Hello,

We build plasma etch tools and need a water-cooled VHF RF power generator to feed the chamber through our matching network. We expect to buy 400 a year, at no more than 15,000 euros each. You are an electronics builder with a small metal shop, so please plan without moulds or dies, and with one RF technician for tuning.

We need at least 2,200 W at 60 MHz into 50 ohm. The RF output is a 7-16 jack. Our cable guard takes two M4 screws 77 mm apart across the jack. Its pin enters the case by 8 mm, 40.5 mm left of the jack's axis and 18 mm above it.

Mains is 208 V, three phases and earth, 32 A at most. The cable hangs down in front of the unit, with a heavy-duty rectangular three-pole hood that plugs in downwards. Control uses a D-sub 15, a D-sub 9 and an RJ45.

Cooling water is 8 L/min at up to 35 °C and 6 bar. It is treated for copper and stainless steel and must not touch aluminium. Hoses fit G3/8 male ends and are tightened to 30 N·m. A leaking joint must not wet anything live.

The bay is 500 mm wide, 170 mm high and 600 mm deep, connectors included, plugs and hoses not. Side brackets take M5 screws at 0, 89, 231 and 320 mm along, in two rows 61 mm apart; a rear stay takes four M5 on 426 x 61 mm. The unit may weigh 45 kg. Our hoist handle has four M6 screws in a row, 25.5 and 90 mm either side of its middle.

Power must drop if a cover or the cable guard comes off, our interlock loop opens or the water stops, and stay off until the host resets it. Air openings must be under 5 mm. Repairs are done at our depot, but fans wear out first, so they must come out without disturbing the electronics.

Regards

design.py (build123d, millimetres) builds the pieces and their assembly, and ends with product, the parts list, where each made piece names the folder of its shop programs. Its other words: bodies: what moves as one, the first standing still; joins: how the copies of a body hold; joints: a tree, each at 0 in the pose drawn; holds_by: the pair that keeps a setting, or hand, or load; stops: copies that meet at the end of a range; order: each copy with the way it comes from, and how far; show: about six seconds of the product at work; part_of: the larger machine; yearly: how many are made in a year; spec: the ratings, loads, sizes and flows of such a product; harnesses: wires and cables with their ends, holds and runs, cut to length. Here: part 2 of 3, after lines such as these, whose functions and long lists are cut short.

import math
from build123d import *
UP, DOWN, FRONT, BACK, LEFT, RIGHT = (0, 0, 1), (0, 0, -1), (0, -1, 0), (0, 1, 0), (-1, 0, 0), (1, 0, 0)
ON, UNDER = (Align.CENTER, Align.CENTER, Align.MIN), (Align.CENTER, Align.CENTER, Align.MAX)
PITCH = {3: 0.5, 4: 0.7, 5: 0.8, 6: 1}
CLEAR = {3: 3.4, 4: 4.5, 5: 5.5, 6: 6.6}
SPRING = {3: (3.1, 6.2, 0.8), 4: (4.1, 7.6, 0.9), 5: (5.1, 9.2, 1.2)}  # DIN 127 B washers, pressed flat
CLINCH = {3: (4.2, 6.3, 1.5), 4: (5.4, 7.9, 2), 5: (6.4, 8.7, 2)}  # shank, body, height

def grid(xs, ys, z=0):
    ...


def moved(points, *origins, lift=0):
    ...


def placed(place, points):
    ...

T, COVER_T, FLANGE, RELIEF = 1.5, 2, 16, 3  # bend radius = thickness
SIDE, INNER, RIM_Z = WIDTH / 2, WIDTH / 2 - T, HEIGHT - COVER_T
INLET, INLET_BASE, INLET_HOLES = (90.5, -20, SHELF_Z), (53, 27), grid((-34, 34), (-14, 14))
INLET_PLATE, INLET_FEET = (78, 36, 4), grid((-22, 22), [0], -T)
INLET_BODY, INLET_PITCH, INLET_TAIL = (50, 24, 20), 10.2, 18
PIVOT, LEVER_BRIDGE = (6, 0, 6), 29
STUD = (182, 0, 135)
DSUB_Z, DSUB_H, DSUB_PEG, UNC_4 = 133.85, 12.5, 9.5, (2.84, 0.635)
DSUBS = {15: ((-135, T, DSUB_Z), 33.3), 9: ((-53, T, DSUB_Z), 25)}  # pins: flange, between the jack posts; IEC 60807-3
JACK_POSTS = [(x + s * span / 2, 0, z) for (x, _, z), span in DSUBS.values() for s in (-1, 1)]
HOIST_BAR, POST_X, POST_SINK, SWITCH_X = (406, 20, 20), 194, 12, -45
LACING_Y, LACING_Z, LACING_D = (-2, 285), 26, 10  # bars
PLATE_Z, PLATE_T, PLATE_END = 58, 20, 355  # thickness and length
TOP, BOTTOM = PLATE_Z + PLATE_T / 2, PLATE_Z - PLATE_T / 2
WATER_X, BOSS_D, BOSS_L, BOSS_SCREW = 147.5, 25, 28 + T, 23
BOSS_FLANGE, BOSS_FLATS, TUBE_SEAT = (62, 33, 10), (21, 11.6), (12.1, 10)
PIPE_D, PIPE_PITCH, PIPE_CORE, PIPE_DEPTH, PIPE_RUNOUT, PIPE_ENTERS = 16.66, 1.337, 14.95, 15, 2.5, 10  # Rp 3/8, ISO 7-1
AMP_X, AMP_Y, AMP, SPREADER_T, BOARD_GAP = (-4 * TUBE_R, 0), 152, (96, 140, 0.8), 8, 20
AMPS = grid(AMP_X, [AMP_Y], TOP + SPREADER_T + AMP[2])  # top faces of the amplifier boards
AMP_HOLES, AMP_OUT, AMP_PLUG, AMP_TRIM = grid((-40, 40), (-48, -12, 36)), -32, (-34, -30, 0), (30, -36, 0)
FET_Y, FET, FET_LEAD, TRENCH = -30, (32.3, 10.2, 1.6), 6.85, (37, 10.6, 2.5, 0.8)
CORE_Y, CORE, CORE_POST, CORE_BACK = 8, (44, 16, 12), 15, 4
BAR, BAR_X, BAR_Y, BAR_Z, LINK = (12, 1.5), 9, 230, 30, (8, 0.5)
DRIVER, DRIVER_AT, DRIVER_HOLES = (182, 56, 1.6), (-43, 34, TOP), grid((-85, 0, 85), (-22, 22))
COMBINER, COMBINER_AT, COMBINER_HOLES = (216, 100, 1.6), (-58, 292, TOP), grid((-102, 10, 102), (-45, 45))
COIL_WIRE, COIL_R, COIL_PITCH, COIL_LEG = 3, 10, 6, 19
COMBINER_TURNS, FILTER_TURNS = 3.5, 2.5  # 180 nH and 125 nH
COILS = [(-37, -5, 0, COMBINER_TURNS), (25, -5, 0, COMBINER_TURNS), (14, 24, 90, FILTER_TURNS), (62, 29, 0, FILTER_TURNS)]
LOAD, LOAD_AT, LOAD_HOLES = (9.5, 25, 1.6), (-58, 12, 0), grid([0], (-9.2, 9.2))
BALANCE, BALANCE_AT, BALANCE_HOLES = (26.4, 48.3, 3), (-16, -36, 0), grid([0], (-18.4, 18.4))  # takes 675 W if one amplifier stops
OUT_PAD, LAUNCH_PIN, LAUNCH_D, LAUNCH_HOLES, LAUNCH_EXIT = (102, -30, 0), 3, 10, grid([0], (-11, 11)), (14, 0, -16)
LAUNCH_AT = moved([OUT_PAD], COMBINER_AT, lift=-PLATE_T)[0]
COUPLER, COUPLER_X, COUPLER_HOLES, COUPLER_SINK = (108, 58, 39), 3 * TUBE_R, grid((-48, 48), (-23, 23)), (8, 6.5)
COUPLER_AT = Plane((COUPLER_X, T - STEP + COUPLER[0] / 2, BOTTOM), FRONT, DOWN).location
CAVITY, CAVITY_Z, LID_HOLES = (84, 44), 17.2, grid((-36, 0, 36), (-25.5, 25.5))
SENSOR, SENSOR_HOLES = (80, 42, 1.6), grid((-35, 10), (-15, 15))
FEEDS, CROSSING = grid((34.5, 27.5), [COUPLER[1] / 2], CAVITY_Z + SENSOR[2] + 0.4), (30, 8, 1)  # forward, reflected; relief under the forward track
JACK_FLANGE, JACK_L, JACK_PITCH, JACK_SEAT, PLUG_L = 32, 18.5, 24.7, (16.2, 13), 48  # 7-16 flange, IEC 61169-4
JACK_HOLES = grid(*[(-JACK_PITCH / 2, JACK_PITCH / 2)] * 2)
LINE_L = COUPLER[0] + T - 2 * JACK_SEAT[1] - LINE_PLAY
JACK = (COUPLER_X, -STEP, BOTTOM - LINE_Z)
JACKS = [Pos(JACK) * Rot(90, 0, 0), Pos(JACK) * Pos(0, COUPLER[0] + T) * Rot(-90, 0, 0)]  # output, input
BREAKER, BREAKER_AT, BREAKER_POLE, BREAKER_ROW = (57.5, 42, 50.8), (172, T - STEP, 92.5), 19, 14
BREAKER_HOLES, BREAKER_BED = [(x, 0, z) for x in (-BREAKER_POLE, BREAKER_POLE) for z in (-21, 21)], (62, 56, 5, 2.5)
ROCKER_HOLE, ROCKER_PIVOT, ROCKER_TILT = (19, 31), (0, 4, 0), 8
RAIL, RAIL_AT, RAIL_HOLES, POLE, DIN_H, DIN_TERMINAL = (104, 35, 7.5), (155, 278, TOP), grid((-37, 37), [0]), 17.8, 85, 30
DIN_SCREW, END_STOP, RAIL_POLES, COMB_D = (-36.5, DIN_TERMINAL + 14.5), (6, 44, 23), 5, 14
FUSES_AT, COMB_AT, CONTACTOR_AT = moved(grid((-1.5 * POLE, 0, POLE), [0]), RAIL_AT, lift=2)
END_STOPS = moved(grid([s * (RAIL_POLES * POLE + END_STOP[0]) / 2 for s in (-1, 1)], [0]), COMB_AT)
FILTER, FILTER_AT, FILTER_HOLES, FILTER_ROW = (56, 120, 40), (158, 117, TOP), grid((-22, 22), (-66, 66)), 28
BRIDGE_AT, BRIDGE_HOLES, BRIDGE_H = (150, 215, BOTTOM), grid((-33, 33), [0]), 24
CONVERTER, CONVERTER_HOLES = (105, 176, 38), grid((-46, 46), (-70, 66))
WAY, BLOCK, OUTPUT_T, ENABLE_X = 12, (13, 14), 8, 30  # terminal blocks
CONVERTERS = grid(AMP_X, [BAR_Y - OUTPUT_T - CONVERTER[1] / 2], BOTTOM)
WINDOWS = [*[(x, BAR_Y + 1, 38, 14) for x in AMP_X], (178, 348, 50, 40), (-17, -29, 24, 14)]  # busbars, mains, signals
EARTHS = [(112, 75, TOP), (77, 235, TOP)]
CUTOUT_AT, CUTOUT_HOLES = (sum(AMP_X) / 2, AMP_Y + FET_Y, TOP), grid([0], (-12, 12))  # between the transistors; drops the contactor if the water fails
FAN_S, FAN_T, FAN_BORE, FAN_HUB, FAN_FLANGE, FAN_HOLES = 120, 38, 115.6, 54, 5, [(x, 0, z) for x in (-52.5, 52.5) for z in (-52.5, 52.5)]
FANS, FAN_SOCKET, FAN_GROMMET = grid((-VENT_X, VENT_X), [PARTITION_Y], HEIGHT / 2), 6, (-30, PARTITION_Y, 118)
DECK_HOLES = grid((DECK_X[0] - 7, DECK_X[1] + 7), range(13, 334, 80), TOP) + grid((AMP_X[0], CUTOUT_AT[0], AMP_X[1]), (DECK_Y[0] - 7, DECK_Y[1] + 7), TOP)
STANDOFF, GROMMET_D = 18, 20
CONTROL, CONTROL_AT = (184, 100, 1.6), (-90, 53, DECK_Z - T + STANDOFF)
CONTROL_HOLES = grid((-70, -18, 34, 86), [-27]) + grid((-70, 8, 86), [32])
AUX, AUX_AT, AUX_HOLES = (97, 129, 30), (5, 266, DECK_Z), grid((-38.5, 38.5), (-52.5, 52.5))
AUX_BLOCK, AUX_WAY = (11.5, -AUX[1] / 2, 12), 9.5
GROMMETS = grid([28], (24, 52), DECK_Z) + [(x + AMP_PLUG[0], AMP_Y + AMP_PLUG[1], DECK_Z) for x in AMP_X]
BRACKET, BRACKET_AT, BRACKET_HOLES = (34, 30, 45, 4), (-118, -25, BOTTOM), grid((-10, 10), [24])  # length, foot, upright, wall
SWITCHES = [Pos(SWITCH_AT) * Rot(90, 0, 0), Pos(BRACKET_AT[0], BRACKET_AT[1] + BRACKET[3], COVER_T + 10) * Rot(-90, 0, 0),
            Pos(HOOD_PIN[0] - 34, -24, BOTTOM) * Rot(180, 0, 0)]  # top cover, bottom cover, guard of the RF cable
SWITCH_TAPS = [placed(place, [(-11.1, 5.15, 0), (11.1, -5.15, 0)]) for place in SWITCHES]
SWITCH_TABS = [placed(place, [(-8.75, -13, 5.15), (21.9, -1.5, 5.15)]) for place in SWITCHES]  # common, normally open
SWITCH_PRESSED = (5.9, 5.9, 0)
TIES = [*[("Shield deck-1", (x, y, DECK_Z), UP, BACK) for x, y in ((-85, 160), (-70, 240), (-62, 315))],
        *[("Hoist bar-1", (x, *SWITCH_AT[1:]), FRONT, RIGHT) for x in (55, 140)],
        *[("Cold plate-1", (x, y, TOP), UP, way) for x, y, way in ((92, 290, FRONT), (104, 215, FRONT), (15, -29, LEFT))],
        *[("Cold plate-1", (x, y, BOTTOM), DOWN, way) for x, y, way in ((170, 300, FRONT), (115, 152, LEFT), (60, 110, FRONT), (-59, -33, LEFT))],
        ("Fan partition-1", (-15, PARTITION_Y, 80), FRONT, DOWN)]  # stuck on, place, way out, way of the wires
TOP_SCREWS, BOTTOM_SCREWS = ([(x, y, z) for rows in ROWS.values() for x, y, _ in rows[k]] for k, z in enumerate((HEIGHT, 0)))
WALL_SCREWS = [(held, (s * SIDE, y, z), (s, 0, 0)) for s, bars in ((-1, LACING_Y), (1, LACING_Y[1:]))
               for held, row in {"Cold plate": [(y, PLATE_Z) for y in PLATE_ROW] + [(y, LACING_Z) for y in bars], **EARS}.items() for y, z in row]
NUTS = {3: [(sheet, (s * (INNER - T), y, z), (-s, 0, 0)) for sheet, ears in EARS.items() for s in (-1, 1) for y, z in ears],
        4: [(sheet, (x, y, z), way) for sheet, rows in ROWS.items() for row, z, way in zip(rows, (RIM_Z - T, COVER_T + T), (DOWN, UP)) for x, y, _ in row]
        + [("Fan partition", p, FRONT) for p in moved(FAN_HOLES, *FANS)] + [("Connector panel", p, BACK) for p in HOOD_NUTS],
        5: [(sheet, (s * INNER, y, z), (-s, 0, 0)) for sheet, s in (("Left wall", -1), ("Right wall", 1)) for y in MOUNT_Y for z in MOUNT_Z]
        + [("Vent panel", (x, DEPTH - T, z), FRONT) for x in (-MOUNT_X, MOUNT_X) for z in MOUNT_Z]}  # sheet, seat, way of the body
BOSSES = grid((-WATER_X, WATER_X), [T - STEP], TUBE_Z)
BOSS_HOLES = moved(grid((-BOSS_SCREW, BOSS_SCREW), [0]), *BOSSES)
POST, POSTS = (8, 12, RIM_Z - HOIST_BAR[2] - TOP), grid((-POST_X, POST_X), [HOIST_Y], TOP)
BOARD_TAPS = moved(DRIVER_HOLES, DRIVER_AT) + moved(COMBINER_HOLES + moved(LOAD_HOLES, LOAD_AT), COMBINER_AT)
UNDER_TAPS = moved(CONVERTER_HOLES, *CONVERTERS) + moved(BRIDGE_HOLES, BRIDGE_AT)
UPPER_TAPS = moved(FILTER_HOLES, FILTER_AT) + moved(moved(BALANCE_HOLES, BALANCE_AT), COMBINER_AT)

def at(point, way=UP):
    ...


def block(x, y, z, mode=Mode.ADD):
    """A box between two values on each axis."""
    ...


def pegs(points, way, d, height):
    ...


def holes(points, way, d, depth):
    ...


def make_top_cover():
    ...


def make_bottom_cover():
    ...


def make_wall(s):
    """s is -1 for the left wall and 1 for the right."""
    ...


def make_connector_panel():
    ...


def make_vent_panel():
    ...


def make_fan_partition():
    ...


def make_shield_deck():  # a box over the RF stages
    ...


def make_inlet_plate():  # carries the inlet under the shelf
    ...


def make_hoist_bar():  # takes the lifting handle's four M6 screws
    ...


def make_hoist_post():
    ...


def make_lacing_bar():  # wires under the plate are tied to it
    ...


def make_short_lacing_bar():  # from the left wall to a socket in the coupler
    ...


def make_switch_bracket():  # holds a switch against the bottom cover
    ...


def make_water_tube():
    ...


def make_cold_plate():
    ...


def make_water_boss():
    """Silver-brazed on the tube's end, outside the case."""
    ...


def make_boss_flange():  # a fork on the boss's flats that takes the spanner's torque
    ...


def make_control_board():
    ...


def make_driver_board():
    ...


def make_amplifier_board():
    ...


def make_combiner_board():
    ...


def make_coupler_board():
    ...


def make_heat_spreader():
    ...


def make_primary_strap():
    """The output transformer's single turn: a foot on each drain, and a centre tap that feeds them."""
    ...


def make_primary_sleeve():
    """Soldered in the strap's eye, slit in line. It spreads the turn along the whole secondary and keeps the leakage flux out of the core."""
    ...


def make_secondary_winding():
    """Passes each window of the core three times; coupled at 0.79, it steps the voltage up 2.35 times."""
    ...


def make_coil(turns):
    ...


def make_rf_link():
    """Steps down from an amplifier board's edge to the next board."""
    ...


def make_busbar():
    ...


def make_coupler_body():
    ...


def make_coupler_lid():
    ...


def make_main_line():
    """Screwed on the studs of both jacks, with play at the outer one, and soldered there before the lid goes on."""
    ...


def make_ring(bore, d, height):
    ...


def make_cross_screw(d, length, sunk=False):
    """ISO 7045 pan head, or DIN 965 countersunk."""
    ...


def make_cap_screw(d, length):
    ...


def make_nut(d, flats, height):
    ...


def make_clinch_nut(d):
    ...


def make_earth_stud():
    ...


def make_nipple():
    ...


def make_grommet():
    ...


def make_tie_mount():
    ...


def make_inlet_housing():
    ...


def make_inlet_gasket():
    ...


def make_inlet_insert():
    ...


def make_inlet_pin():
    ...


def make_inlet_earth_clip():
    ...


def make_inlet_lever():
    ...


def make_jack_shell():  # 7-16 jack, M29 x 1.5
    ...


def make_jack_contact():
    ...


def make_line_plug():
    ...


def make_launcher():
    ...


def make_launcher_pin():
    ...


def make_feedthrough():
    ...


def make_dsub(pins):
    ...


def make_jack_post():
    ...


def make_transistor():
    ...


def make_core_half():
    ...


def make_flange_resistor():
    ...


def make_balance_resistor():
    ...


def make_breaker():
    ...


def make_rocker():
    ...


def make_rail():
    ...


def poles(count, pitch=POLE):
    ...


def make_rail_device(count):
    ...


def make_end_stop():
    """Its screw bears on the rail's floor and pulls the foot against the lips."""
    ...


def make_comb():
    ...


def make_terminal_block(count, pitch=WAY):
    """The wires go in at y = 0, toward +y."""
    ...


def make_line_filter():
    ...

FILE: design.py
def make_bridge():
    with BuildPart() as bridge:
        Box(80, 40, 3, align=UNDER)
        Box(54, 40, BRIDGE_H, align=UNDER)
        holes(BRIDGE_HOLES, UP, CLEAR[4], 3)
        for xs, s in ((poles(3, WAY), 1), (poles(4, WAY), -1)):  # clamp terminals: three phases, two of each pole
            holes(grid(xs, [s * 20], BAR_Z - BOTTOM), (0, s, 0), 5, 10)
            pegs(grid(xs, [s * 14], -BRIDGE_H), DOWN, 8, 3)
    return bridge.part


def make_converter():
    width, length, height = CONVERTER
    with BuildPart() as unit:
        Box(width, length, 3, align=UNDER)
        block((12 - width / 2, width / 2 - 12), (BLOCK[0] - length / 2, length / 2), (-height, 0))
        holes(CONVERTER_HOLES, UP, CLEAR[4], 3)
    return unit.part


def make_converter_output():
    with BuildPart() as output:
        block((-BAR_X - 7, ENABLE_X + 6), (-OUTPUT_T, 0), (-6, 6))
        holes(grid((-BAR_X, BAR_X), [0]), BACK, 5, OUTPUT_T - 0.5)
    return output.part


def make_aux_supply():
    width, length, height = AUX
    with BuildPart() as supply:
        Box(*AUX, align=ON)
        block((-width, width), (-length / 2, BLOCK[0] - length / 2), (AUX_BLOCK[2] - BLOCK[1] / 2, height), Mode.SUBTRACT)
        with Locations((0, 8, height)), GridLocations(8, 0, 10, 1):
            Box(3, 90, 2, mode=Mode.SUBTRACT)
        holes(AUX_HOLES, DOWN, 3, 4.5)
    return supply.part


SWITCH_L = 27.8  # body length
SWITCH_H = 15.9  # body height
SWITCH_T = 10.3  # body thickness
SWITCH_HOLE = 3.1  # mounting holes
SWITCH_HX = 22.2  # holes' distance along the body
SWITCH_HY = 10.3  # holes' distance across the body
SWITCH_PLUNGER = 6.3  # plunger's place along the body, from its middle
SWITCH_FREE = 10.75  # plunger's top above the body's middle, free
SWITCH_TAB = 4.8  # width of the push-on terminals
SWITCH_TAB_T = 0.5  # terminals' thickness
SWITCH_TAB_L = 8  # terminals' length
SWITCH_HINGE = -11.5  # lever's hinge along the body, from its middle
SWITCH_TILT = 6.89  # lever's slope when free
SWITCH_LEVER = 50  # lever's length from its hinge to its tip or to the roller's axis
SWITCH_ROLLER = 0  # roller's diameter, 0 for a plain lever


def make_switch_body():
    mid = SWITCH_T / 2
    with BuildPart() as body:
        with Locations((0, 0, mid)):
            Box(SWITCH_L, SWITCH_H, SWITCH_T)
        fillet(body.edges().filter_by(Axis.Z), 1)
        with Locations(*[(SWITCH_HINGE, SWITCH_H / 2 + 0.2, z) for z in (1.2, SWITCH_T - 1.2)]):
            Box(3, 2, 2.4)  # ears that hold the lever's pin
        with Locations((SWITCH_HINGE, SWITCH_H / 2 + 0.25, mid)):
            Cylinder(0.8, SWITCH_T - 2, mode=Mode.SUBTRACT)
        with Locations(*[(s * SWITCH_HX / 2, -s * SWITCH_HY / 2, mid) for s in (-1, 1)]):
            Cylinder(SWITCH_HOLE / 2, SWITCH_T, mode=Mode.SUBTRACT)
        with Locations((0, 0, SWITCH_T)):
            Box(14, 8, 0.5, mode=Mode.SUBTRACT)  # the sunk field for the ratings
        with Locations(Location((SWITCH_PLUNGER, SWITCH_H / 2, mid), (90, 0, 0))):
            Cylinder(2, 12, mode=Mode.SUBTRACT)
        with Locations((-9, -SWITCH_H / 2 - SWITCH_TAB_L / 2 + 0.5, mid)):
            Box(SWITCH_TAB_T, SWITCH_TAB_L + 1, SWITCH_TAB)  # common
        with Locations(*[(SWITCH_L / 2 + SWITCH_TAB_L / 2 - 0.5, y, mid) for y in (4.5, -1.5)]):
            Box(SWITCH_TAB_L + 1, SWITCH_TAB_T, SWITCH_TAB)  # normally closed, normally open
        with Locations(Location((-9, -SWITCH_H / 2 - SWITCH_TAB_L + 3, mid), (0, 90, 0))):
            Cylinder(0.8, 3, mode=Mode.SUBTRACT)
        with Locations(Location((SWITCH_L / 2 + SWITCH_TAB_L - 3, 1.5, mid), (90, 0, 0))):
            Cylinder(0.8, 9, mode=Mode.SUBTRACT)
    return body.part


def make_switch_lever():
    hinge, mid = SWITCH_H / 2 + 0.25, SWITCH_T / 2
    with BuildPart() as lever:
        with Locations((SWITCH_HINGE, hinge, mid)):
            Cylinder(0.7, SWITCH_T - 2.2)  # the pin that it swings on
        with Locations(Location((SWITCH_HINGE, hinge, mid), (0, 0, SWITCH_TILT))):
            with Locations((SWITCH_LEVER / 2, 0.65, 0)):
                Box(SWITCH_LEVER, 0.5, 4.4)
            if SWITCH_ROLLER:
                with Locations(*[(SWITCH_LEVER, 0.4 + SWITCH_ROLLER / 4 + 0.5, z) for z in (-1.95, 1.95)]):
                    Box(3, SWITCH_ROLLER / 2 + 1, 0.5)  # cheeks
                with Locations((SWITCH_LEVER, 1.2 + SWITCH_ROLLER / 2, 0)):
                    Cylinder(SWITCH_ROLLER / 2, 3.2)  # the roller, which turns on its rivet
                    Cylinder(0.8, 5)
        with Locations(Location((SWITCH_PLUNGER, SWITCH_FREE + 0.1, mid), (90, 0, 0))):
            Cylinder(1.5, 4, align=(Align.CENTER, Align.CENTER, Align.MIN))  # the plunger, which goes down with the lever
    return lever.part


CUTOUT_CAP = 17  # cap's brim
CUTOUT_CAP_H = 4.5  # top of the cap's collar
CUTOUT_BODY = 15  # body diameter
CUTOUT_BODY_H = 11  # top of the body
CUTOUT_TOP = 20  # top of the tabs
CUTOUT_TAB = 6.3  # tab width
CUTOUT_TAB_T = 0.8  # tab thickness
CUTOUT_PITCH = 24  # between the screws
CUTOUT_HOLE = 3.4  # screw hole
CUTOUT_LONG = 32  # length over the bracket


def make_cutout_body():
    with BuildPart() as body:
        with Locations((0, 0, 0.6)):
            Cylinder(CUTOUT_BODY / 2 - 0.5, CUTOUT_BODY_H - 0.6, align=(Align.CENTER, Align.CENTER, Align.MIN))
        with Locations((0, 0, CUTOUT_CAP_H)):
            Cylinder(CUTOUT_BODY / 2, CUTOUT_BODY_H - CUTOUT_CAP_H, align=(Align.CENTER, Align.CENTER, Align.MIN))
        fillet(body.edges().group_by(Axis.Z)[-1], 0.4)
        with Locations((0, 0, CUTOUT_BODY_H)):
            Box(1.6, CUTOUT_BODY - 2, 3, align=(Align.CENTER, Align.CENTER, Align.CENTER))  # the rib between the tabs
    return body.part


def make_cutout_cap():
    with BuildPart() as cap:
        Cylinder(CUTOUT_CAP / 2, 1.5, align=(Align.CENTER, Align.CENTER, Align.MIN))
        fillet(cap.edges().group_by(Axis.Z)[0], 0.5)
        Cylinder(CUTOUT_BODY / 2 - 0.1, CUTOUT_CAP_H, align=(Align.CENTER, Align.CENTER, Align.MIN))  # the collar, crimped on the body
        with Locations((0, 0, 0.6)):
            Cylinder(CUTOUT_BODY / 2 - 0.5, CUTOUT_CAP_H, align=(Align.CENTER, Align.CENTER, Align.MIN), mode=Mode.SUBTRACT)
    return cap.part


def make_cutout_bracket():
    a, b, c = CUTOUT_CAP / 2 + 0.1, CUTOUT_CAP / 2 + 0.3, CUTOUT_LONG / 2
    with BuildPart() as bracket:
        with BuildSketch(Plane.XZ):  # seen from the side: the ring lies on the brim, the ears step down to the surface
            with BuildLine():
                Polyline((-c, 0.1), (-b, 0.1), (-a, 1.5), (a, 1.5), (b, 0.1), (c, 0.1), (c, 0.7), (b + 0.45, 0.7), (a + 0.45, 2.1), (-a - 0.45, 2.1), (-b - 0.45, 0.7), (-c, 0.7), close=True)
            make_face()
        extrude(amount=15, both=True)
        with BuildSketch():
            with BuildSketch(mode=Mode.PRIVATE) as rounds:
                Circle(CUTOUT_CAP / 2 + 1.6)
                with Locations((-CUTOUT_PITCH / 2, 0), (CUTOUT_PITCH / 2, 0)):
                    Circle((CUTOUT_LONG - CUTOUT_PITCH) / 2)
            make_hull(rounds.sketch.edges())
            Circle(CUTOUT_BODY / 2 + 0.1, mode=Mode.SUBTRACT)
            with Locations((-CUTOUT_PITCH / 2, 0), (CUTOUT_PITCH / 2, 0)):
                Circle(CUTOUT_HOLE / 2, mode=Mode.SUBTRACT)
        extrude(amount=5, mode=Mode.INTERSECT)
    return bracket.part


def make_cutout_tabs():
    with BuildPart() as tabs:
        for s in (-1, 1):
            with Locations((s * 3.9, 0, CUTOUT_BODY_H + CUTOUT_TAB_T / 2)):
                Box(5, CUTOUT_TAB, CUTOUT_TAB_T)
            with Locations((s * 3.4, 0, CUTOUT_BODY_H)):
                Cylinder(1.5, 1.5, align=(Align.CENTER, Align.CENTER, Align.MIN))  # rivet
            with Locations((s * (6.4 - CUTOUT_TAB_T / 2), 0, CUTOUT_BODY_H)):
                Box(CUTOUT_TAB_T, CUTOUT_TAB, CUTOUT_TOP - CUTOUT_BODY_H, align=(Align.CENTER, Align.CENTER, Align.MIN))
            with Locations(Location((s * 6, 0, CUTOUT_TOP - 4), (0, 90, 0))):
                Cylinder(0.9, 3, mode=Mode.SUBTRACT)  # the receptacle snaps in this hole
        chamfer(tabs.edges().group_by(Axis.Z)[-1].filter_by(Axis.X), 1)
    return tabs.part


def make_fan_frame():
    with BuildPart() as frame:
        with BuildSketch(Plane.XY, Plane.XY.offset(FAN_T - FAN_FLANGE)):
            RectangleRounded(FAN_S, FAN_S, 6)
        extrude(amount=FAN_FLANGE)
        Cylinder(FAN_S / 2 - 0.2, FAN_T, align=ON)
        Hole(FAN_BORE / 2)
        pegs([(x, z, 0) for x, _, z in FAN_HOLES], UP, 8, FAN_T)
        block((FAN_S / 2 - 1, FAN_S / 2 + FAN_SOCKET), (-4, 4), (0, FAN_SOCKET))
        with Locations((0, 0, FAN_T)):
            Cylinder(FAN_HUB / 2, 4.5, align=UNDER)
            Box(FAN_BORE + 1, 4.6, 4.5, align=UNDER)
            Box(4.6, FAN_BORE + 1, 4.5, align=UNDER)
        holes([(x, z, 0) for x, _, z in FAN_HOLES], DOWN, 4.3, FAN_T)
    return frame.part


def make_fan_rotor():
    with BuildPart() as rotor:
        with Locations((0, 0, 17)):
            with PolarLocations(39, 5):
                Box(34, 38, 1.5, rotation=(42, 0, 0))
            Cylinder(FAN_BORE / 2 - 1.5, FAN_T, mode=Mode.INTERSECT)
            Cylinder(FAN_HUB / 2, 32.2)
    return rotor.part


if __name__ == "__main__":
    cover_screw, wall_screw = make_cross_screw(4, 8, sunk=True), make_cross_screw(3, 10, sunk=True)
    pan = {size: make_cross_screw(*size) for size in ((3, 5), (3, 8), (3, 10), (3, 16), (3, 25), (4, 6), (4, 10), (4, 12), (4, 45), (5, 8), (5, 20))}
    cap = {size: make_cap_screw(*size) for size in ((3, 12), (4, 16), (4, 40), (6, 80))}
    clinch = {d: make_clinch_nut(d) for d in CLINCH}
    coil_at = [Pos(COMBINER_AT) * Pos(x, y, COIL_LEG) * Rot(0, 0, a) * Rot(90, 0, 0) for x, y, a, _ in COILS]
    boss_at = [Pos(p) * Rot(90, 0, 0) for p in BOSSES]
    sensor_at, lid_at, cutout_at = COUPLER_AT * Pos(0, 0, CAVITY_Z), COUPLER_AT * Pos(0, 0, COUPLER[2]), Pos(CUTOUT_AT) * Rot(0, 0, 90)
    frame_at = [Pos(p) * Pos(0, T + FAN_T) * Rot(90, 0, a) for p, a in zip(FANS, (0, 180))]
    earth_at, busbar_at = [Pos(p) * Pos(0, 0, 1) for p in EARTHS], [at((x + dx, BAR_Y + BAR[1], BAR_Z), BACK) for x in AMP_X for dx in (-BAR_X, BAR_X)]
    spreader_at, supply_at = [Pos(p) for p in moved(AMP_HOLES, *AMPS, lift=-AMP[2])], [at(p, way) * Pos(0, 0, 3) for taps, way in ((UNDER_TAPS, DOWN), (UPPER_TAPS, UP)) for p in taps]
    fan_at, sprung = [at(p, BACK) * Pos(0, 0, T + FAN_T) for p in moved(FAN_HOLES, *FANS)], {d: Pos(0, 0, size[2]) for d, size in SPRING.items()}
    hinge, aux_at = Pos(SWITCH_HINGE, SWITCH_H / 2 + 0.25), [at(p, DOWN) for p in moved(AUX_HOLES, AUX_AT, lift=-T)]
    assembly = Compound(children=[
        Location() * make_cold_plate(),  # Cold plate-1
        Location() * make_water_tube(),  # Water tube-1
        Location() * make_top_cover(),  # Top cover-1
        Location() * make_bottom_cover(),  # Bottom cover-1
        Location() * make_wall(-1),  # Left wall-1
        Location() * make_wall(1),  # Right wall-1
        Location() * make_connector_panel(),  # Connector panel-1
        Location() * make_vent_panel(),  # Vent panel-1
        Location() * make_fan_partition(),  # Fan partition-1
        Location() * make_shield_deck(),  # Shield deck-1
        Location() * make_hoist_bar(),  # Hoist bar-1
        *[Pos(p) * make_hoist_post() for p in POSTS],  # Hoist post
        *[Pos(x, y, RIM_Z - POST_SINK) * cap[6, 80] for x, y, _ in POSTS],  # Post screw
        Pos(0, LACING_Y[0], LACING_Z) * make_short_lacing_bar(),  # Short lacing bar-1
        Pos(0, LACING_Y[1], LACING_Z) * make_lacing_bar(),  # Lacing bar-1
        *[at(p, way) * clinch[3] for _, p, way in NUTS[3]],  # Clinch nut M3
        *[at(p, way) * clinch[4] for _, p, way in NUTS[4]],  # Clinch nut M4
        *[at(p, way) * clinch[5] for _, p, way in NUTS[5]],  # Clinch nut M5
        *[at(p, way) * cover_screw for row, way in ((TOP_SCREWS, UP), (BOTTOM_SCREWS, DOWN)) for p in row],  # Cover screw
        *[at(p, way) * wall_screw for _, p, way in WALL_SCREWS],  # Wall screw
        *[place * make_water_boss() for place in boss_at],  # Water boss
        *[place * Pos(0, 0, T) * make_boss_flange() for place in boss_at],  # Boss flange
        *[place * Pos(0, 0, BOSS_L) * make_nipple() for place in boss_at],  # Water nipple
        *[at(p, FRONT) * Pos(0, 0, T + BOSS_FLANGE[2]) * make_ring(5.3, 10, 1) for p in BOSS_HOLES],  # Boss washer
        *[at(p, FRONT) * Pos(0, 0, T + BOSS_FLANGE[2] + 1) * pan[5, 20] for p in BOSS_HOLES],  # Boss screw
        Pos(INLET) * Pos(0, 0, -T) * make_inlet_plate(),  # Inlet plate-1
        *[at(p, DOWN) * pan[3, 8] for p in moved(INLET_FEET, INLET, lift=-INLET_PLATE[2])],  # Housing screw
        Pos(INLET) * make_inlet_housing(),  # Inlet housing-1
        Pos(INLET) * make_inlet_gasket(),  # Inlet gasket-1
        Pos(INLET) * make_inlet_insert(),  # Inlet insert-1
        *[Pos(INLET) * Pos(k * INLET_PITCH, 0, 8) * make_inlet_pin() for k in (-1, 0, 1)],  # Inlet pin
        *[Pos(INLET) * Pos(0, 0, 6) * Rot(0, 0, a) * make_inlet_earth_clip() for a in (0, 180)],  # Inlet earth clip
        Pos(INLET) * make_inlet_lever(),  # Inlet lever-1
        *[Pos(p) * pan[4, 6] for p in moved(INLET_HOLES, INLET)],  # Inlet screw
        at(STUD, FRONT) * Pos(0, 0, -T) * make_earth_stud(),  # Earth stud-1
        *[at(STUD, FRONT) * Pos(0, 0, z) * make_ring(6.4, 12, 1.6) for z in (0, 1.6)],  # Earth washer
        at(STUD, FRONT) * Pos(0, 0, 3.2) * make_nut(6, 10, 5.2),  # Earth nut-1
        *[place * sprung[5] * pan[5, 8] for place in earth_at],  # Earth screw
        Pos(DRIVER_AT) * make_driver_board(),  # Driver board-1
        *[Pos(p) * Pos(0, 0, -AMP[2]) * make_heat_spreader() for p in AMPS],  # Heat spreader
        *[Pos(p) * Pos(0, 0, -AMP[2]) * make_amplifier_board() for p in AMPS],  # Amplifier board
        *[Pos(p) * Pos(0, FET_Y, -FET[2]) * make_transistor() for p in AMPS],  # Transistor
        *[Pos(p) * Pos(0, CORE_Y, z) * Rot(a, 0, 0) * make_core_half() for z, a in ((0, 0), (2 * CORE[2], 180)) for p in AMPS],  # Core half
        *[Pos(p) * Pos(0, CORE_Y) * make_primary_strap() for p in AMPS],  # Primary strap
        *[Pos(p) * Pos(0, CORE_Y, CORE_BACK) * make_primary_sleeve() for p in AMPS],  # Primary sleeve
        *[Pos(p) * Pos(0, CORE_Y) * Rot(0, 0, 180) * make_secondary_winding() for p in AMPS],  # Secondary winding
        *[Pos(x + dx, BAR_Y, z) * make_busbar() for x, _, z in AMPS for dx in (-BAR_X, BAR_X)],  # Busbar
        *[place * sprung[5] * pan[5, 8] for place in busbar_at],  # Busbar screw
        *[place * make_ring(*SPRING[5]) for place in busbar_at + earth_at],  # Terminal washer
        *[place * make_ring(*SPRING[4]) for place in spreader_at + supply_at + fan_at],  # Spring washer
        *[place * sprung[4] * cap[4, 16] for place in spreader_at],  # Spreader screw
        *[Pos(p) * Rot(0, 0, a) * Pos(x, AMP[1] / 2) * make_rf_link() for a, x in ((180, 0), (0, AMP_OUT)) for p in AMPS],  # RF link
        Pos(COMBINER_AT) * make_combiner_board(),  # Combiner board-1
        *[place * make_coil(COMBINER_TURNS) for place in coil_at[:2]],  # Combiner coil
        *[place * make_coil(FILTER_TURNS) for place in coil_at[2:]],  # Filter coil
        Pos(COMBINER_AT) * Pos(BALANCE_AT) * make_balance_resistor(),  # Isolation resistor-1
        Pos(COMBINER_AT) * Pos(LOAD_AT) * make_flange_resistor(),  # Harmonic load-1
        *[Pos(p) * Pos(0, 0, DRIVER[2]) * pan[3, 8] for p in BOARD_TAPS],  # Board screw
        Pos(LAUNCH_AT) * make_launcher(),  # Launcher-1
        Pos(LAUNCH_AT) * make_ring(LAUNCH_PIN, LAUNCH_D, PLATE_T - 0.5),  # Launcher insulator-1
        Pos(LAUNCH_AT) * make_launcher_pin(),  # Launcher pin-1
        *[at(p, DOWN) * pan[3, 8] for p in moved(LAUNCH_HOLES, LAUNCH_AT, lift=-2)],  # Launcher screw
        JACKS[1] * make_line_plug(),  # Line plug-1
        COUPLER_AT * make_coupler_body(),  # Coupler body-1
        *[lid_at * Pos(x, y, -COUPLER_SINK[1]) * cap[4, 40] for x, y, _ in COUPLER_HOLES],  # Coupler screw
        sensor_at * make_coupler_board(),  # Coupler board-1
        *[sensor_at * Pos(x, y, SENSOR[2]) * pan[3, 8] for x, y, _ in SENSOR_HOLES],  # Sensor screw
        *[COUPLER_AT * Pos(p) * make_feedthrough() for p in FEEDS],  # Feedthrough
        JACKS[1] * Pos(0, 0, -JACK_SEAT[1] - LINE_L) * make_main_line(),  # Main line-1
        lid_at * make_coupler_lid(),  # Coupler lid-1
        *[lid_at * Pos(x, y, T) * pan[3, 8] for x, y, _ in LID_HOLES],  # Lid screw
        *[place * make_jack_shell() for place in JACKS],  # RF jack
        *[place * Pos(0, 0, -JACK_SEAT[1]) * make_ring(7, 16, 16.5) for place in JACKS],  # Jack insulator
        *[place * make_jack_contact() for place in JACKS],  # Jack contact
        *[place * Pos(x, y, 4) * cap[3, 12] for place in JACKS for x, y, _ in JACK_HOLES],  # Jack screw
        Pos(RAIL_AT) * make_rail(),  # DIN rail-1
        *[Pos(p) * pan[4, 10] for p in moved(RAIL_HOLES, RAIL_AT, lift=1)],  # Rail screw
        Pos(BREAKER_AT) * make_breaker(),  # Main breaker-1
        Pos(BREAKER_AT) * Pos(ROCKER_PIVOT) * Rot(ROCKER_TILT, 0, 0) * make_rocker(),  # Breaker rocker-1
        *[at(p, FRONT) * Pos(0, 0, T) * pan[3, 5] for p in moved(BREAKER_HOLES, BREAKER_AT)],  # Breaker screw
        Pos(FUSES_AT) * make_rail_device(2),  # Auxiliary fuses-1
        Pos(CONTACTOR_AT) * make_rail_device(3),  # Contactor-1
        *[Pos(p) * make_end_stop() for p in END_STOPS],  # End stop
        *[Pos(p) * Pos(0, 0, END_STOP[2] + 1) * pan[3, 25] for p in END_STOPS],  # Clamp screw
        Pos(COMB_AT) * Pos(0, -DIN_H / 2, DIN_TERMINAL) * make_comb(),  # Comb busbar-1
        *[Pos(COMB_AT) * Pos(x, *DIN_SCREW) * pan[4, 12] for x in poles(RAIL_POLES)],  # Terminal screw
        Pos(FILTER_AT) * Rot(0, 180, 0) * make_line_filter(),  # Line filter-1
        *[Pos(FILTER_AT) * Rot(0, 0, a) * Pos(0, -FILTER[1] / 2, FILTER_ROW) * make_terminal_block(3) for a in (0, 180)],  # Filter terminals
        Pos(BRIDGE_AT) * make_bridge(),  # Rectifier-1
        *[Pos(p) * make_converter() for p in CONVERTERS],  # DC converter
        *[Pos(x, y - CONVERTER[1] / 2, BAR_Z) * Rot(0, 180, 0) * make_terminal_block(2) for x, y, _ in CONVERTERS],  # Converter input
        *[Pos(x, BAR_Y, BAR_Z) * make_converter_output() for x in AMP_X],  # Converter output
        *[place * sprung[4] * pan[4, 10] for place in supply_at],  # Supply screw
        *[Pos(p) * Pos(0, 0, T) * pan[3, 8] for p in DECK_HOLES],  # Deck screw
        *[Pos(p) * make_ring(3, CLINCH[3][0], STANDOFF) for p in moved(CONTROL_HOLES, CONTROL_AT, lift=-STANDOFF)],  # Standoff
        Pos(CONTROL_AT) * make_control_board(),  # Control board-1
        Pos(DSUBS[15][0]) * make_dsub(15),  # Analog socket-1
        Pos(DSUBS[9][0]) * make_dsub(9),  # Host socket-1
        *[Pos(p) * Rot(90, 0, 0) * make_jack_post() for p in JACK_POSTS],  # Jack post
        *[Pos(p) * pan[3, 8] for p in moved(CONTROL_HOLES, CONTROL_AT, lift=CONTROL[2])],  # Control screw
        Pos(AUX_AT) * make_aux_supply(),  # Auxiliary supply-1
        Pos(AUX_AT) * Pos(AUX_BLOCK) * make_terminal_block(7, AUX_WAY),  # Auxiliary terminals-1
        *[place * make_ring(*SPRING[3]) for place in aux_at],  # Auxiliary washer
        *[place * sprung[3] * pan[3, 5] for place in aux_at],  # Auxiliary screw
        *[Pos(p) * make_grommet() for p in GROMMETS],  # Grommet
        at(FAN_GROMMET, FRONT) * make_grommet(),  # Grommet
        *[Plane(p, Vector(along).cross(Vector(way)), way) * make_tie_mount() for _, p, way, along in TIES],  # Tie mount
        Location() * make_switch_bracket(),  # Switch bracket-1
        *[at(p, DOWN) * pan[3, 10] for p in moved(BRACKET_HOLES, BRACKET_AT, lift=-BRACKET[3])],  # Bracket screw
        *[place * make_switch_body() for place in SWITCHES],  # Cover switch
        *[place * hinge * Rot(0, 0, -a) * hinge.inverse() * make_switch_lever() for place, a in zip(SWITCHES, SWITCH_PRESSED)],  # Switch lever
        *[at(p, way) * Pos(0, 0, SWITCH_T) * pan[3, 16] for taps, way in zip(SWITCH_TAPS, (FRONT, BACK, DOWN)) for p in taps],  # Switch screw
        cutout_at * make_cutout_cap(),  # Cut-out cap-1
        cutout_at * make_cutout_body(),  # Cut-out body-1
        cutout_at * make_cutout_bracket(),  # Cut-out bracket-1
        cutout_at * make_cutout_tabs(),  # Cut-out tabs-1
        *[Pos(p) * pan[3, 5] for p in moved(CUTOUT_HOLES, CUTOUT_AT, lift=0.7)],  # Cut-out screw
        *[place * make_fan_frame() for place in frame_at],  # Fan frame
        *[place * make_fan_rotor() for place in frame_at],  # Fan rotor
        *[place * sprung[4] * pan[4, 45] for place in fan_at],  # Fan screw
    ])


# ---------------------------------------------------------------- product
def copies(name, last, first=1):
    return [f"{name}-{k}" for k in range(first, last + 1)]


def put(names, way=UP, travel=100):
    return {"put": [names] if isinstance(names, str) else names, "from": way, "travel": travel}


def group(name, first, *steps):
    return {"group": name, "steps": [{"put": [first]}, *steps]}


def nutted(sheet, *steps):
    """A sheet with its clinch nuts pressed in, built aside."""
    nuts = [(f"Clinch nut M{d}-{k}", way) for d in NUTS for k, (s, _, way) in enumerate(NUTS[d], 1) if s == sheet]
    return group(sheet, f"{sheet}-1", *[put([n for n, w in nuts if w == way], way, 5) for way in sorted({w for _, w in nuts})], *steps)


def wall_screws(held):
    return [put([f"Wall screw-{k}" for k, (h, _, w) in enumerate(WALL_SCREWS, 1) if (h, w) == (held, way)], way, 15) for way in (LEFT, RIGHT)]


def jack(k, way):
    return put([f"RF jack-{k}", f"Jack insulator-{k}", f"Jack contact-{k}"], way), put(copies("Jack screw", 4 * k, 4 * k - 3), way)


def switch(k, way):
    return put([f"Cover switch-{k}", f"Switch lever-{k}"], way), put(copies("Switch screw", 2 * k, 2 * k - 1), way)

def amplifier(k):
    pieces = [f"{name}-{k}" for name in ("Amplifier board", "Transistor", "Core half", "Primary strap", "Primary sleeve", "Secondary winding")]
    return group(f"amplifier {k}", f"Heat spreader-{k}", *map(put, pieces), put(f"Core half-{k + 2}"), put(copies("Busbar", 2 * k, 2 * k - 1)))


def made(material, finish, *names, **more):
    return {name: {"folder": name.lower().replace(" ", "_"), "material": material, "finish": finish, **more} for name in names}


def standard(size, *names):
    return {name: {"bought": size, "finish": "stainless steel"} for name in names}


def unit(name, material, finish, grams, threads=(), **more):
    return {"bought": name, "material": material, "finish": finish, "grams": grams, "threads": list(threads), **more}


def thread(d, start, way, length, male=False, pitch=None):
    return {"male": male, "d": d, "pitch": pitch or PITCH[d], "from": start, "to": Vector(start) + Vector(way) * length}


def terminals(count):  # the threads lie in metal cages
    return [thread(4, (x, DIN_SCREW[0], DIN_SCREW[1] - 1), DOWN, 11) for x in poles(count)]


def end(copy, by, origin, offset, out, **more):
    return {"on": copy, "by": by, "at": moved([offset], origin)[0], "out": out, "row": RIGHT, **more}


def aux_terminal(way):
    return end("Auxiliary terminals-1", "ferrule", *moved([AUX_BLOCK], AUX_AT), (way * AUX_WAY, 0, 0), FRONT, pitch=AUX_WAY)


def breaker_row(s):
    return end("Main breaker-1", "ferrule", BREAKER_AT, (0, BREAKER[1], s * BREAKER_ROW), BACK, pitch=BREAKER_POLE)


def switch_ends(k, out):
    return {f"{name}{k}": end(f"Cover switch-{k}", "solder", tab, (0, 0, 0), out, row=BACK) for name, tab in zip(("com", "no"), SWITCH_TABS[k - 1])}


def socket(ref, pcb="Control board-1", **more):
    return {"board": pcb, "ref": ref, **more}


def tie(copy, point, along):
    return {"tie": copy, "at": point, "along": along}


def mount(k, bundle=5.4):
    _, point, way, along = TIES[k - 1]
    return tie(f"Tie mount-{k}", tuple(Vector(point) + Vector(way) * (3.5 + bundle / 2)), along)


def signals(*nets):
    return [[net, f"a.{k}", f"b.{k}", f"AWG24 {colour}", amps] for k, (net, colour, amps) in enumerate(nets, 1)]


INLET_NAME = "heavy-duty rectangular mains inlet, 3 poles and earth, 40 A 690 V"
JACK_NAME = "7-16 flange jack, 50 ohm, M3 stud"
LAUNCHER_NAME = "right-angle flange launcher for RG-401, 50 ohm, long PTFE sleeve"
BREAKER_NAME = "panel circuit breaker with rocker, 3-pole 32 A 250 V"
FILTER_NAME = "three-phase EMC line filter 36 A 480 V"
CONVERTER_NAME = "baseplate-cooled isolated DC converter, 280 V in with fuse and inrush limiter, 65 V 32 A out"
AUX_NAME = "chassis-mount mains supply 85-264 V to 24 V 100 W"
SWITCH_NAME = "lever microswitch V3, long lever 50 mm, 5 A 250 V"
CUTOUT_NAME = "bimetal disc thermostat, 65 C, opens when hot, 10 A"
FAN_NAME = "axial fan 120 x 120 x 38, 24 V 7 W, 185 m3/h, with socket"
CORNER = (INLET_BODY[0] / 2 - PIVOT[0], INLET_BODY[2] - PIVOT[2])
LEVER_SHUT = round(math.degrees(math.atan2(CORNER[1], CORNER[0]) - math.acos((LEVER_BRIDGE - PIVOT[0]) / math.hypot(*CORNER))), 1)
DIN_REAR = (0, DIN_H / 2, DIN_TERMINAL)
PHASES = [[f"L{k}", f"a.{k}", f"b.{k}", f"AWG8 {colour} 600 V", 15] for k, colour in enumerate(("brown", "black", "grey"), 1)]
ON_DECK = {"after": "Control screw-1", "keyed": "wired one to one"}  # plugged below first, and drawn through its grommet as the deck goes on

HARNESSES = [
    {"name": "Mains", "after": "Breaker screw-1",
     "ends": {"a": end("Inlet insert-1", "ferrule", INLET, (0, 0, -INLET_TAIL), DOWN, pitch=INLET_PITCH), "b": breaker_row(-1)},
     "runs": [["a", 150, (95, 5, 80), (135, 38, 78), "b"]], "wires": PHASES},
    {"name": "Earth", "after": "Breaker screw-1",
     "ends": {"a": end("Inlet insert-1", "ferrule", INLET, (17, 0, 4 - INLET_TAIL), RIGHT, row=BACK),
              "b": end("Earth screw-1", "ring M5", EARTHS[0], (0, 0, 0), FRONT, row=UP, after="Earth screw-1")},
     "runs": [["a", 120, (130, 0, 104), (115, 30, 95), "b"]], "wires": [["PE", "a.1", "b.1", "AWG8 green-yellow"]]},
    {"name": "Filter feed", "after": "Breaker screw-1",
     "ends": {"a": breaker_row(1), "b": end("Filter terminals-1", "ferrule", FILTER_AT, (0, -FILTER[1] / 2, FILTER_ROW), FRONT, pitch=WAY, after="Earth screw-1")},
     "runs": [["a", 51, "b"]], "wires": PHASES},
    {"name": "Filtered mains", "after": "Terminal screw-1",
     "ends": {"a": end("Filter terminals-2", "ferrule", FILTER_AT, (0, FILTER[1] / 2, FILTER_ROW), BACK, pitch=WAY),
              "b": end("Comb busbar-1", "ferrule", CONTACTOR_AT, (0, -DIN_H / 2 - COMB_D, DIN_TERMINAL), FRONT, pitch=POLE)},
     "runs": [["a", 41, "b"]], "wires": PHASES},
    {"name": "Switched mains", "after": "Wall screw-1",
     "ends": {"a": end("Contactor-1", "ferrule", CONTACTOR_AT, DIN_REAR, BACK, pitch=POLE), "b": end("Rectifier-1", "ferrule", BRIDGE_AT, (0, 20, BAR_Z - BOTTOM), BACK, pitch=WAY)},
     "holds": {"t": mount(9, 11.5)},
     "runs": [["a", 115, (*WINDOWS[2][:2], PLATE_Z), "t", 68, "b"]], "wires": PHASES},
    {"name": "DC link", "after": "Wall screw-1",
     "ends": {"a": end("Rectifier-1", "ferrule", BRIDGE_AT, (0, -20, BAR_Z - BOTTOM), FRONT, pitch=WAY),
              **{f"c{k}": end(f"Converter input-{k}", "ferrule", p, (0, -CONVERTER[1] / 2, BAR_Z - BOTTOM), FRONT, pitch=WAY) for k, p in enumerate(CONVERTERS, 1)}},
     "holds": {"m1": mount(10, 11.5), "m2": mount(11, 11.5),
               "t1": tie("Short lacing bar-1", (25, LACING_Y[0] + 11, LACING_Z), LEFT), "t2": tie("Short lacing bar-1", (-70, LACING_Y[0] + 10, LACING_Z), LEFT)},
     "runs": [["a", 60, "m1", 79, "m2", 120, (50, 60, 30), "t1", 48, "c2"], ["t1", 100, "t2", 68, "c1"]],
     "wires": [[net, f"a.{2 * pin - 2 + k}", f"c{k}.{pin}", f"6 mm2 {colour} 600 V", 9] for k in (1, 2) for pin, net, colour in ((1, "DC+", "red"), (2, "DC-", "blue"))]},
    {"name": "Auxiliary mains", "after": "Deck screw-1",
     "ends": {"a": end("Auxiliary fuses-1", "ferrule", FUSES_AT, DIN_REAR, BACK, pitch=POLE), "b": aux_terminal(1.5)},
     "holds": {"t1": mount(6), "t2": mount(7)},
     "runs": [{"via": ["a", 100, (108, 345, 88), "t1", 80, "t2", 145, (90, 175, 105), (55, 165, 118), "b"], "cover": "sleeve"}],
     "wires": [["L2", "a.1", "b.1", "1 mm2 black 600 V", 0.8], ["L3", "a.2", "b.2", "1 mm2 grey 600 V", 0.8]]},
    {"name": "Auxiliary earth", "after": "Earth screw-2",
     "ends": {"a": aux_terminal(3), "b": end("Earth screw-2", "ring M5", EARTHS[1], (0, 0, 0), FRONT, row=UP)},
     "runs": [["a", 100, (62, 184, 118), (80, 195, 88), "b"]], "wires": [["PE", "a.1", "b.1", "1 mm2 green-yellow"]]},
    {"name": "24 V", "after": "Control screw-1",
     "ends": {"a": socket("J10"), "b": aux_terminal(-1.5)},
     "runs": [{"via": ["a", 115, (-30, 160, 120), "b"], "cover": "twisted"}], "wires": [["+24V", "a.1", "b.1", "AWG18 red", 3], ["GND", "a.2", "b.2", "AWG18 black", 3]]},
    {"name": "Fans and converters", "after": "@Fan partition",
     "ends": {"a1": socket("J7", keyed="alike and interchangeable"), "a2": socket("J9", keyed="alike and interchangeable"), "a3": socket("J8"),
              **{f"f{k}": end(f"Fan frame-{k}", "JST XH 2", FANS[k - 1], (s * (FAN_S / 2 + FAN_SOCKET), T + FAN_T - FAN_SOCKET / 2, 0), (s, 0, 0), row=UP, keyed="alike and interchangeable")
                 for k, s in ((1, 1), (2, -1))},
              **{f"c{k}": end(f"Converter output-{k}", "JST XH 2", (x, BAR_Y, BAR_Z), (ENABLE_X, 0, 0), BACK, keyed="alike and interchangeable") for k, x in enumerate(AMP_X, 1)}},
     "holds": {"t1": mount(1), "t2": mount(2), "t3": mount(3), "y": {"at": (-42, 346, 118), "along": BACK}, "y2": {"at": (-10, 395, 105), "along": DOWN},
               "t4": mount(13, 3.4), "t5": tie("Lacing bar-1", (-10, LACING_Y[1], LACING_Z + 7), RIGHT)},
     "runs": [["a1", 65, "t1"], ["a2", 65, "t1"], ["a3", 60, "t1"], {"via": ["t1", 85, "t2", 80, "t3", 40, "y"], "cover": "braid"},
              ["y", 65, FAN_GROMMET, "y2", 50, "f1"], ["y2", 65, "f2"], ["y", 55, "t4", 130, (-30, 340, 35), "t5", 115, "c1"], ["t5", 75, "c2"]],
     "wires": [wire for k in (1, 2) for wire in (["FANS", f"a{k}.1", f"f{k}.1", "AWG24 red", 0.3], ["GND", f"a{k}.2", f"f{k}.2", "AWG24 black", 0.3],
                                                ["ENABLE", f"a3.{2 * k - 1}", f"c{k}.1", "AWG24 white", 0.01], ["GND", f"a3.{2 * k}", f"c{k}.2", "AWG24 black", 0.01])]},
    *[{"name": f"Bias {k}", "after": "RF link-1", "ends": {"a": socket(f"J{4 + k}", **ON_DECK), "b": socket("J4", f"Amplifier board-{k}")},
       "runs": [["a", 80, GROMMETS[k + 1], "b"]],
       "wires": signals((f"RAIL{k}>RAIL", "orange", 0.01), (f"TEMP{k}>TEMP", "yellow", 0.01), ("GND", "black", 0.01), ("BIAS", "white", 0.01))} for k in (1, 2)],
    {"name": "Driver", "after": "RF link-1", "ends": {"a": socket("J13", **ON_DECK), "b": socket("J2", "Driver board-1")},
     "runs": [["a", 85, GROMMETS[1], "b"]], "wires": signals(*[("DRIVE>+24V", "red", 0.5)] * 2, *[("GND", "black", 0.5)] * 2, ("LEVEL", "white", 0.01))},
    {"name": "Exciter coax", "after": "RF link-1", "ends": {"a": socket("J14", exit=RIGHT, **ON_DECK), "b": socket("J1", "Driver board-1", exit=FRONT)},
     "runs": [["a", 105, GROMMETS[0], "b"]], "cables": [{"kind": "50 ohm PTFE coax", "d": 1.4, "from": "a", "to": "b"}]},
    {"name": "Cut-out", "after": "RF link-1", "ends": {"a": socket("J16", **ON_DECK), "b": end("Cut-out tabs-1", "solder", CUTOUT_AT, (0, 0, CUTOUT_TOP), UP, pitch=12, row=BACK)},
     "runs": [{"via": ["a", 75, moved([GROMMETS[3]], (0, 4, 0))[0], "b"], "cover": "twisted"}], "wires": signals(("SHUT", "orange PTFE", 0.2), ("SAFE", "yellow PTFE", 0.2))},
    {"name": "Output coax", "after": "Line plug-1",
     "ends": {"a": end("Launcher-1", "lead", LAUNCH_AT, LAUNCH_EXIT, RIGHT, row=UP), "b": end("Line plug-1", "lead", JACK, (0, T + COUPLER[0] + PLUG_L, 0), BACK)},
     "runs": [["a", 175, (100, 215, 29), "b"]], "cables": [{"kind": "50 ohm PTFE coax RG-401", "d": 6.4, "from": "a", "to": "b"}]},
    {"name": "Detectors and lower switches", "after": "Control screw-1",
     "ends": {"a": socket("J11"), **switch_ends(2, RIGHT), **switch_ends(3, DOWN),
              **{f"f{k}": end(f"Feedthrough-{k}", "solder", p, (-7, 0, -2), LEFT, row=DOWN, pitch=4) for k, p in enumerate(placed(COUPLER_AT, FEEDS), 1)}},
     "holds": {"t1": mount(8), "y": {"at": (*WINDOWS[3][:2], 38), "along": DOWN}, "t2": mount(12, 3), "y2": {"at": (12, -22, 24), "along": RIGHT}},
     "runs": [{"via": ["a", 115, (38, 3, 116), (42, -20, 95), "t1", 60, (*WINDOWS[3][:2], PLATE_Z), "y"], "cover": "sleeve"},
              ["y", 45, "t2", 75, "com2"], ["t2", 55, "no2"], ["y", 33, "com3"], ["y", 35, "y2", 34, "no3"], ["y2", 41, "f1"], ["y2", 42, "f2"]],
     "wires": [["FWD", "a.1", "f1.1", "AWG24 white", 0.01], ["GND", "a.2", "f1.2", "AWG24 black", 0.01], ["GND", "a.3", "f2.2", "AWG24 black", 0.01], ["REF", "a.4", "f2.1", "AWG24 yellow", 0.01],
               ["LID", "a.5", "com2.1", "AWG24 red", 0.2], ["BASE", "no2.1", "com3.1", "AWG24 violet", 0.2], ["SHUT", "no3.1", "a.6", "AWG24 orange", 0.2]]},
    {"name": "Interlock", "after": "Post screw-1",
     "ends": {"a": socket("J12"), **switch_ends(1, RIGHT), "k": end("Contactor-1", "ferrule", CONTACTOR_AT, (0, -22.5, 62), FRONT, pitch=8)},
     "holds": {"y": {"at": (20, 140, 139), "along": BACK}, "t1": mount(4, 3), "t2": mount(5, 3)},
     "runs": [["a", 85, (24, 95, 136), "y", 44, "t1", 88, "t2", 120, (168, 176, 122), "k"], ["y", 85, "com1"], ["y", 50, "no1"]],
     "wires": [["LOOP", "a.1", "com1.1", "AWG24 red", 0.2], ["LID", "no1.1", "a.2", "AWG24 orange", 0.2],
               ["SAFE", "a.4", "k.1", "AWG24 yellow", 0.2], ["COIL", "k.2", "a.5", "AWG24 blue", 0.2]]},
]

product = {
    "name": "Water-cooled VHF plasma generator, 2.5 kW at 60 MHz",
    "yearly": 400,
    "part_of": "plasma etch tool",
    "pieces": {
        **made("aluminium 5052-H32", "aluminium", "Top cover", "Bottom cover", "Left wall", "Right wall", "Connector panel", "Vent panel", "Fan partition", "Shield deck", "Coupler lid"),
        **made("aluminium 6061-T6", "aluminium", "Cold plate", "Coupler body", "Hoist bar", "Hoist post", "Lacing bar", "Short lacing bar", "Switch bracket"),
        **made("stainless steel 304", "stainless steel", "Boss flange", "Inlet plate"),
        **made("stainless steel 304", "stainless steel", "Water boss", threads=[thread(PIPE_D, (0, 0, BOSS_L), DOWN, PIPE_DEPTH, pitch=PIPE_PITCH)]),
        **made("copper", "copper", "Water tube", "Heat spreader"),
        **made("copper", "silver", "Primary strap", "Primary sleeve", "Secondary winding", "Combiner coil", "Filter coil", "RF link", "Busbar"),
        **made("brass C360", "silver", "Main line"),
        **made("FR4", "green plastic", "Control board", "Driver board", "Amplifier board", "Combiner board", "Coupler board"),
        **{f"Clinch nut M{d}": {"bought": f"CLINCH M{d}"} for d in CLINCH},
        **standard("ISO7045 M3x5", "Cut-out screw", "Breaker screw", "Auxiliary screw"),  # may enter the supply by 3 at most
        **standard("ISO7045 M3x8", "Board screw", "Sensor screw", "Lid screw", "Launcher screw", "Deck screw", "Control screw", "Housing screw"),
        **standard("ISO7045 M3x10", "Bracket screw"),
        **standard("ISO7045 M3x16", "Switch screw"),
        **standard("ISO7045 M3x25", "Clamp screw"),
        **standard("ISO7045 M4x6", "Inlet screw"),
        **standard("ISO7045 M4x10", "Rail screw", "Supply screw"),
        **standard("ISO7045 M4x12", "Terminal screw"),  # the terminal screws come with their devices
        **standard("ISO7045 M4x45", "Fan screw"),
        **standard("ISO7045 M5x8", "Earth screw", "Busbar screw"),
        **standard("ISO7045 M5x20", "Boss screw"),
        **standard("ISO7089 M5", "Boss washer"),
        **standard("ISO4762 M3x12", "Jack screw"),
        **standard("ISO4762 M4x40", "Coupler screw"),
        **standard("ISO4762 M4x16", "Spreader screw"),
        **standard("ISO4762 M6x80", "Post screw"),
        **standard("ISO4032 M6", "Earth nut"),
        **standard("ISO7089 M6", "Earth washer"),
        **standard("STUD M6x15", "Earth stud"),
        **standard(f"STANDOFF M3x{STANDOFF}", "Standoff"),
        "Cover screw": unit("countersunk cross-head screw DIN 965 M4x8", "stainless steel", "stainless steel", 0.9, [thread(4, (0, 0, -1.8), DOWN, 6.2, True)]),
        "Wall screw": unit("countersunk cross-head screw DIN 965 M3x10", "stainless steel", "stainless steel", 0.6, [thread(3, (0, 0, -1.3), DOWN, 8.7, True)]),
        "Auxiliary washer": unit("spring lock washer M3, DIN 127 B, 3.1 x 6.2 x 0.8", "zinc steel", "zinc steel", 0.14),
        "Spring washer": unit("spring lock washer M4, DIN 127 B, 4.1 x 7.6 x 0.9", "zinc steel", "zinc steel", 0.2),
        "Terminal washer": unit("spring lock washer M5, DIN 127 B, 5.1 x 9.2 x 1.2", "zinc steel", "zinc steel", 0.4),
        "Water nipple": unit("hexagon nipple R3/8 to G3/8", "stainless steel 316", "stainless steel", 35, [thread(PIPE_D, (0, 0, z), way, n, True, PIPE_PITCH) for z, way, n in ((3, DOWN, 3 + PIPE_ENTERS), (11, UP, 9))],
                             hosted=True),  # only its outer thread is the tool's; the inner one is tapered and taped
        "Inlet housing": unit(INLET_NAME, "zinc", "#5c5a55 paint", 70, [thread(3, p, UP, 6) for p in INLET_FEET]),
        "Inlet gasket": unit(INLET_NAME, "rubber NBR", "black rubber", 1),
        "Inlet insert": unit(INLET_NAME, "PC V0", "#c9c7bb plastic", 14),
        "Inlet pin": unit(INLET_NAME, "brass", "silver", 1.2),
        "Inlet earth clip": unit(INLET_NAME, "brass", "silver", 1),
        "Inlet lever": unit(INLET_NAME, "stainless spring steel 301", "stainless steel", 8),
        "RF jack": unit(JACK_NAME, "brass", "silver", 70, [thread(29, (0, 0, JACK_L), DOWN, 11, True, 1.5)], hosted=True),  # its thread takes the tool's cable
        "Jack insulator": unit(JACK_NAME, "PTFE", "white plastic", 8),
        "Jack contact": unit(JACK_NAME, "beryllium copper", "silver", 6, [thread(3, (0, 0, -JACK_SEAT[1]), DOWN, 6, True)]),
        "Line plug": unit("7-16 straight plug for RG-401, 50 ohm", "brass", "silver", 95, [thread(29, (0, 0, JACK_L), DOWN, 10, pitch=1.5)]),
        "Launcher": unit(LAUNCHER_NAME, "brass", "silver", 35),
        "Launcher insulator": unit(LAUNCHER_NAME, "PTFE", "white plastic", 3),
        "Launcher pin": unit(LAUNCHER_NAME, "brass", "silver", 1.4),
        "Feedthrough": unit("screw-in feedthrough capacitor 1 nF 100 V, M3, with earth tag", "brass", "tin", 0.7, [thread(3, (0, 0, 0), FRONT, 5, True)]),
        **{name: unit(f"right-angle D-sub socket, {pins} ways, 4-40 inserts", "zinc steel", "tin", pins, [thread(UNC_4[0], (s * span / 2, 0, 0), BACK, 6, pitch=UNC_4[1]) for s in (-1, 1)])
           for name, (pins, (_, span)) in zip(("Analog socket", "Host socket"), DSUBS.items())},
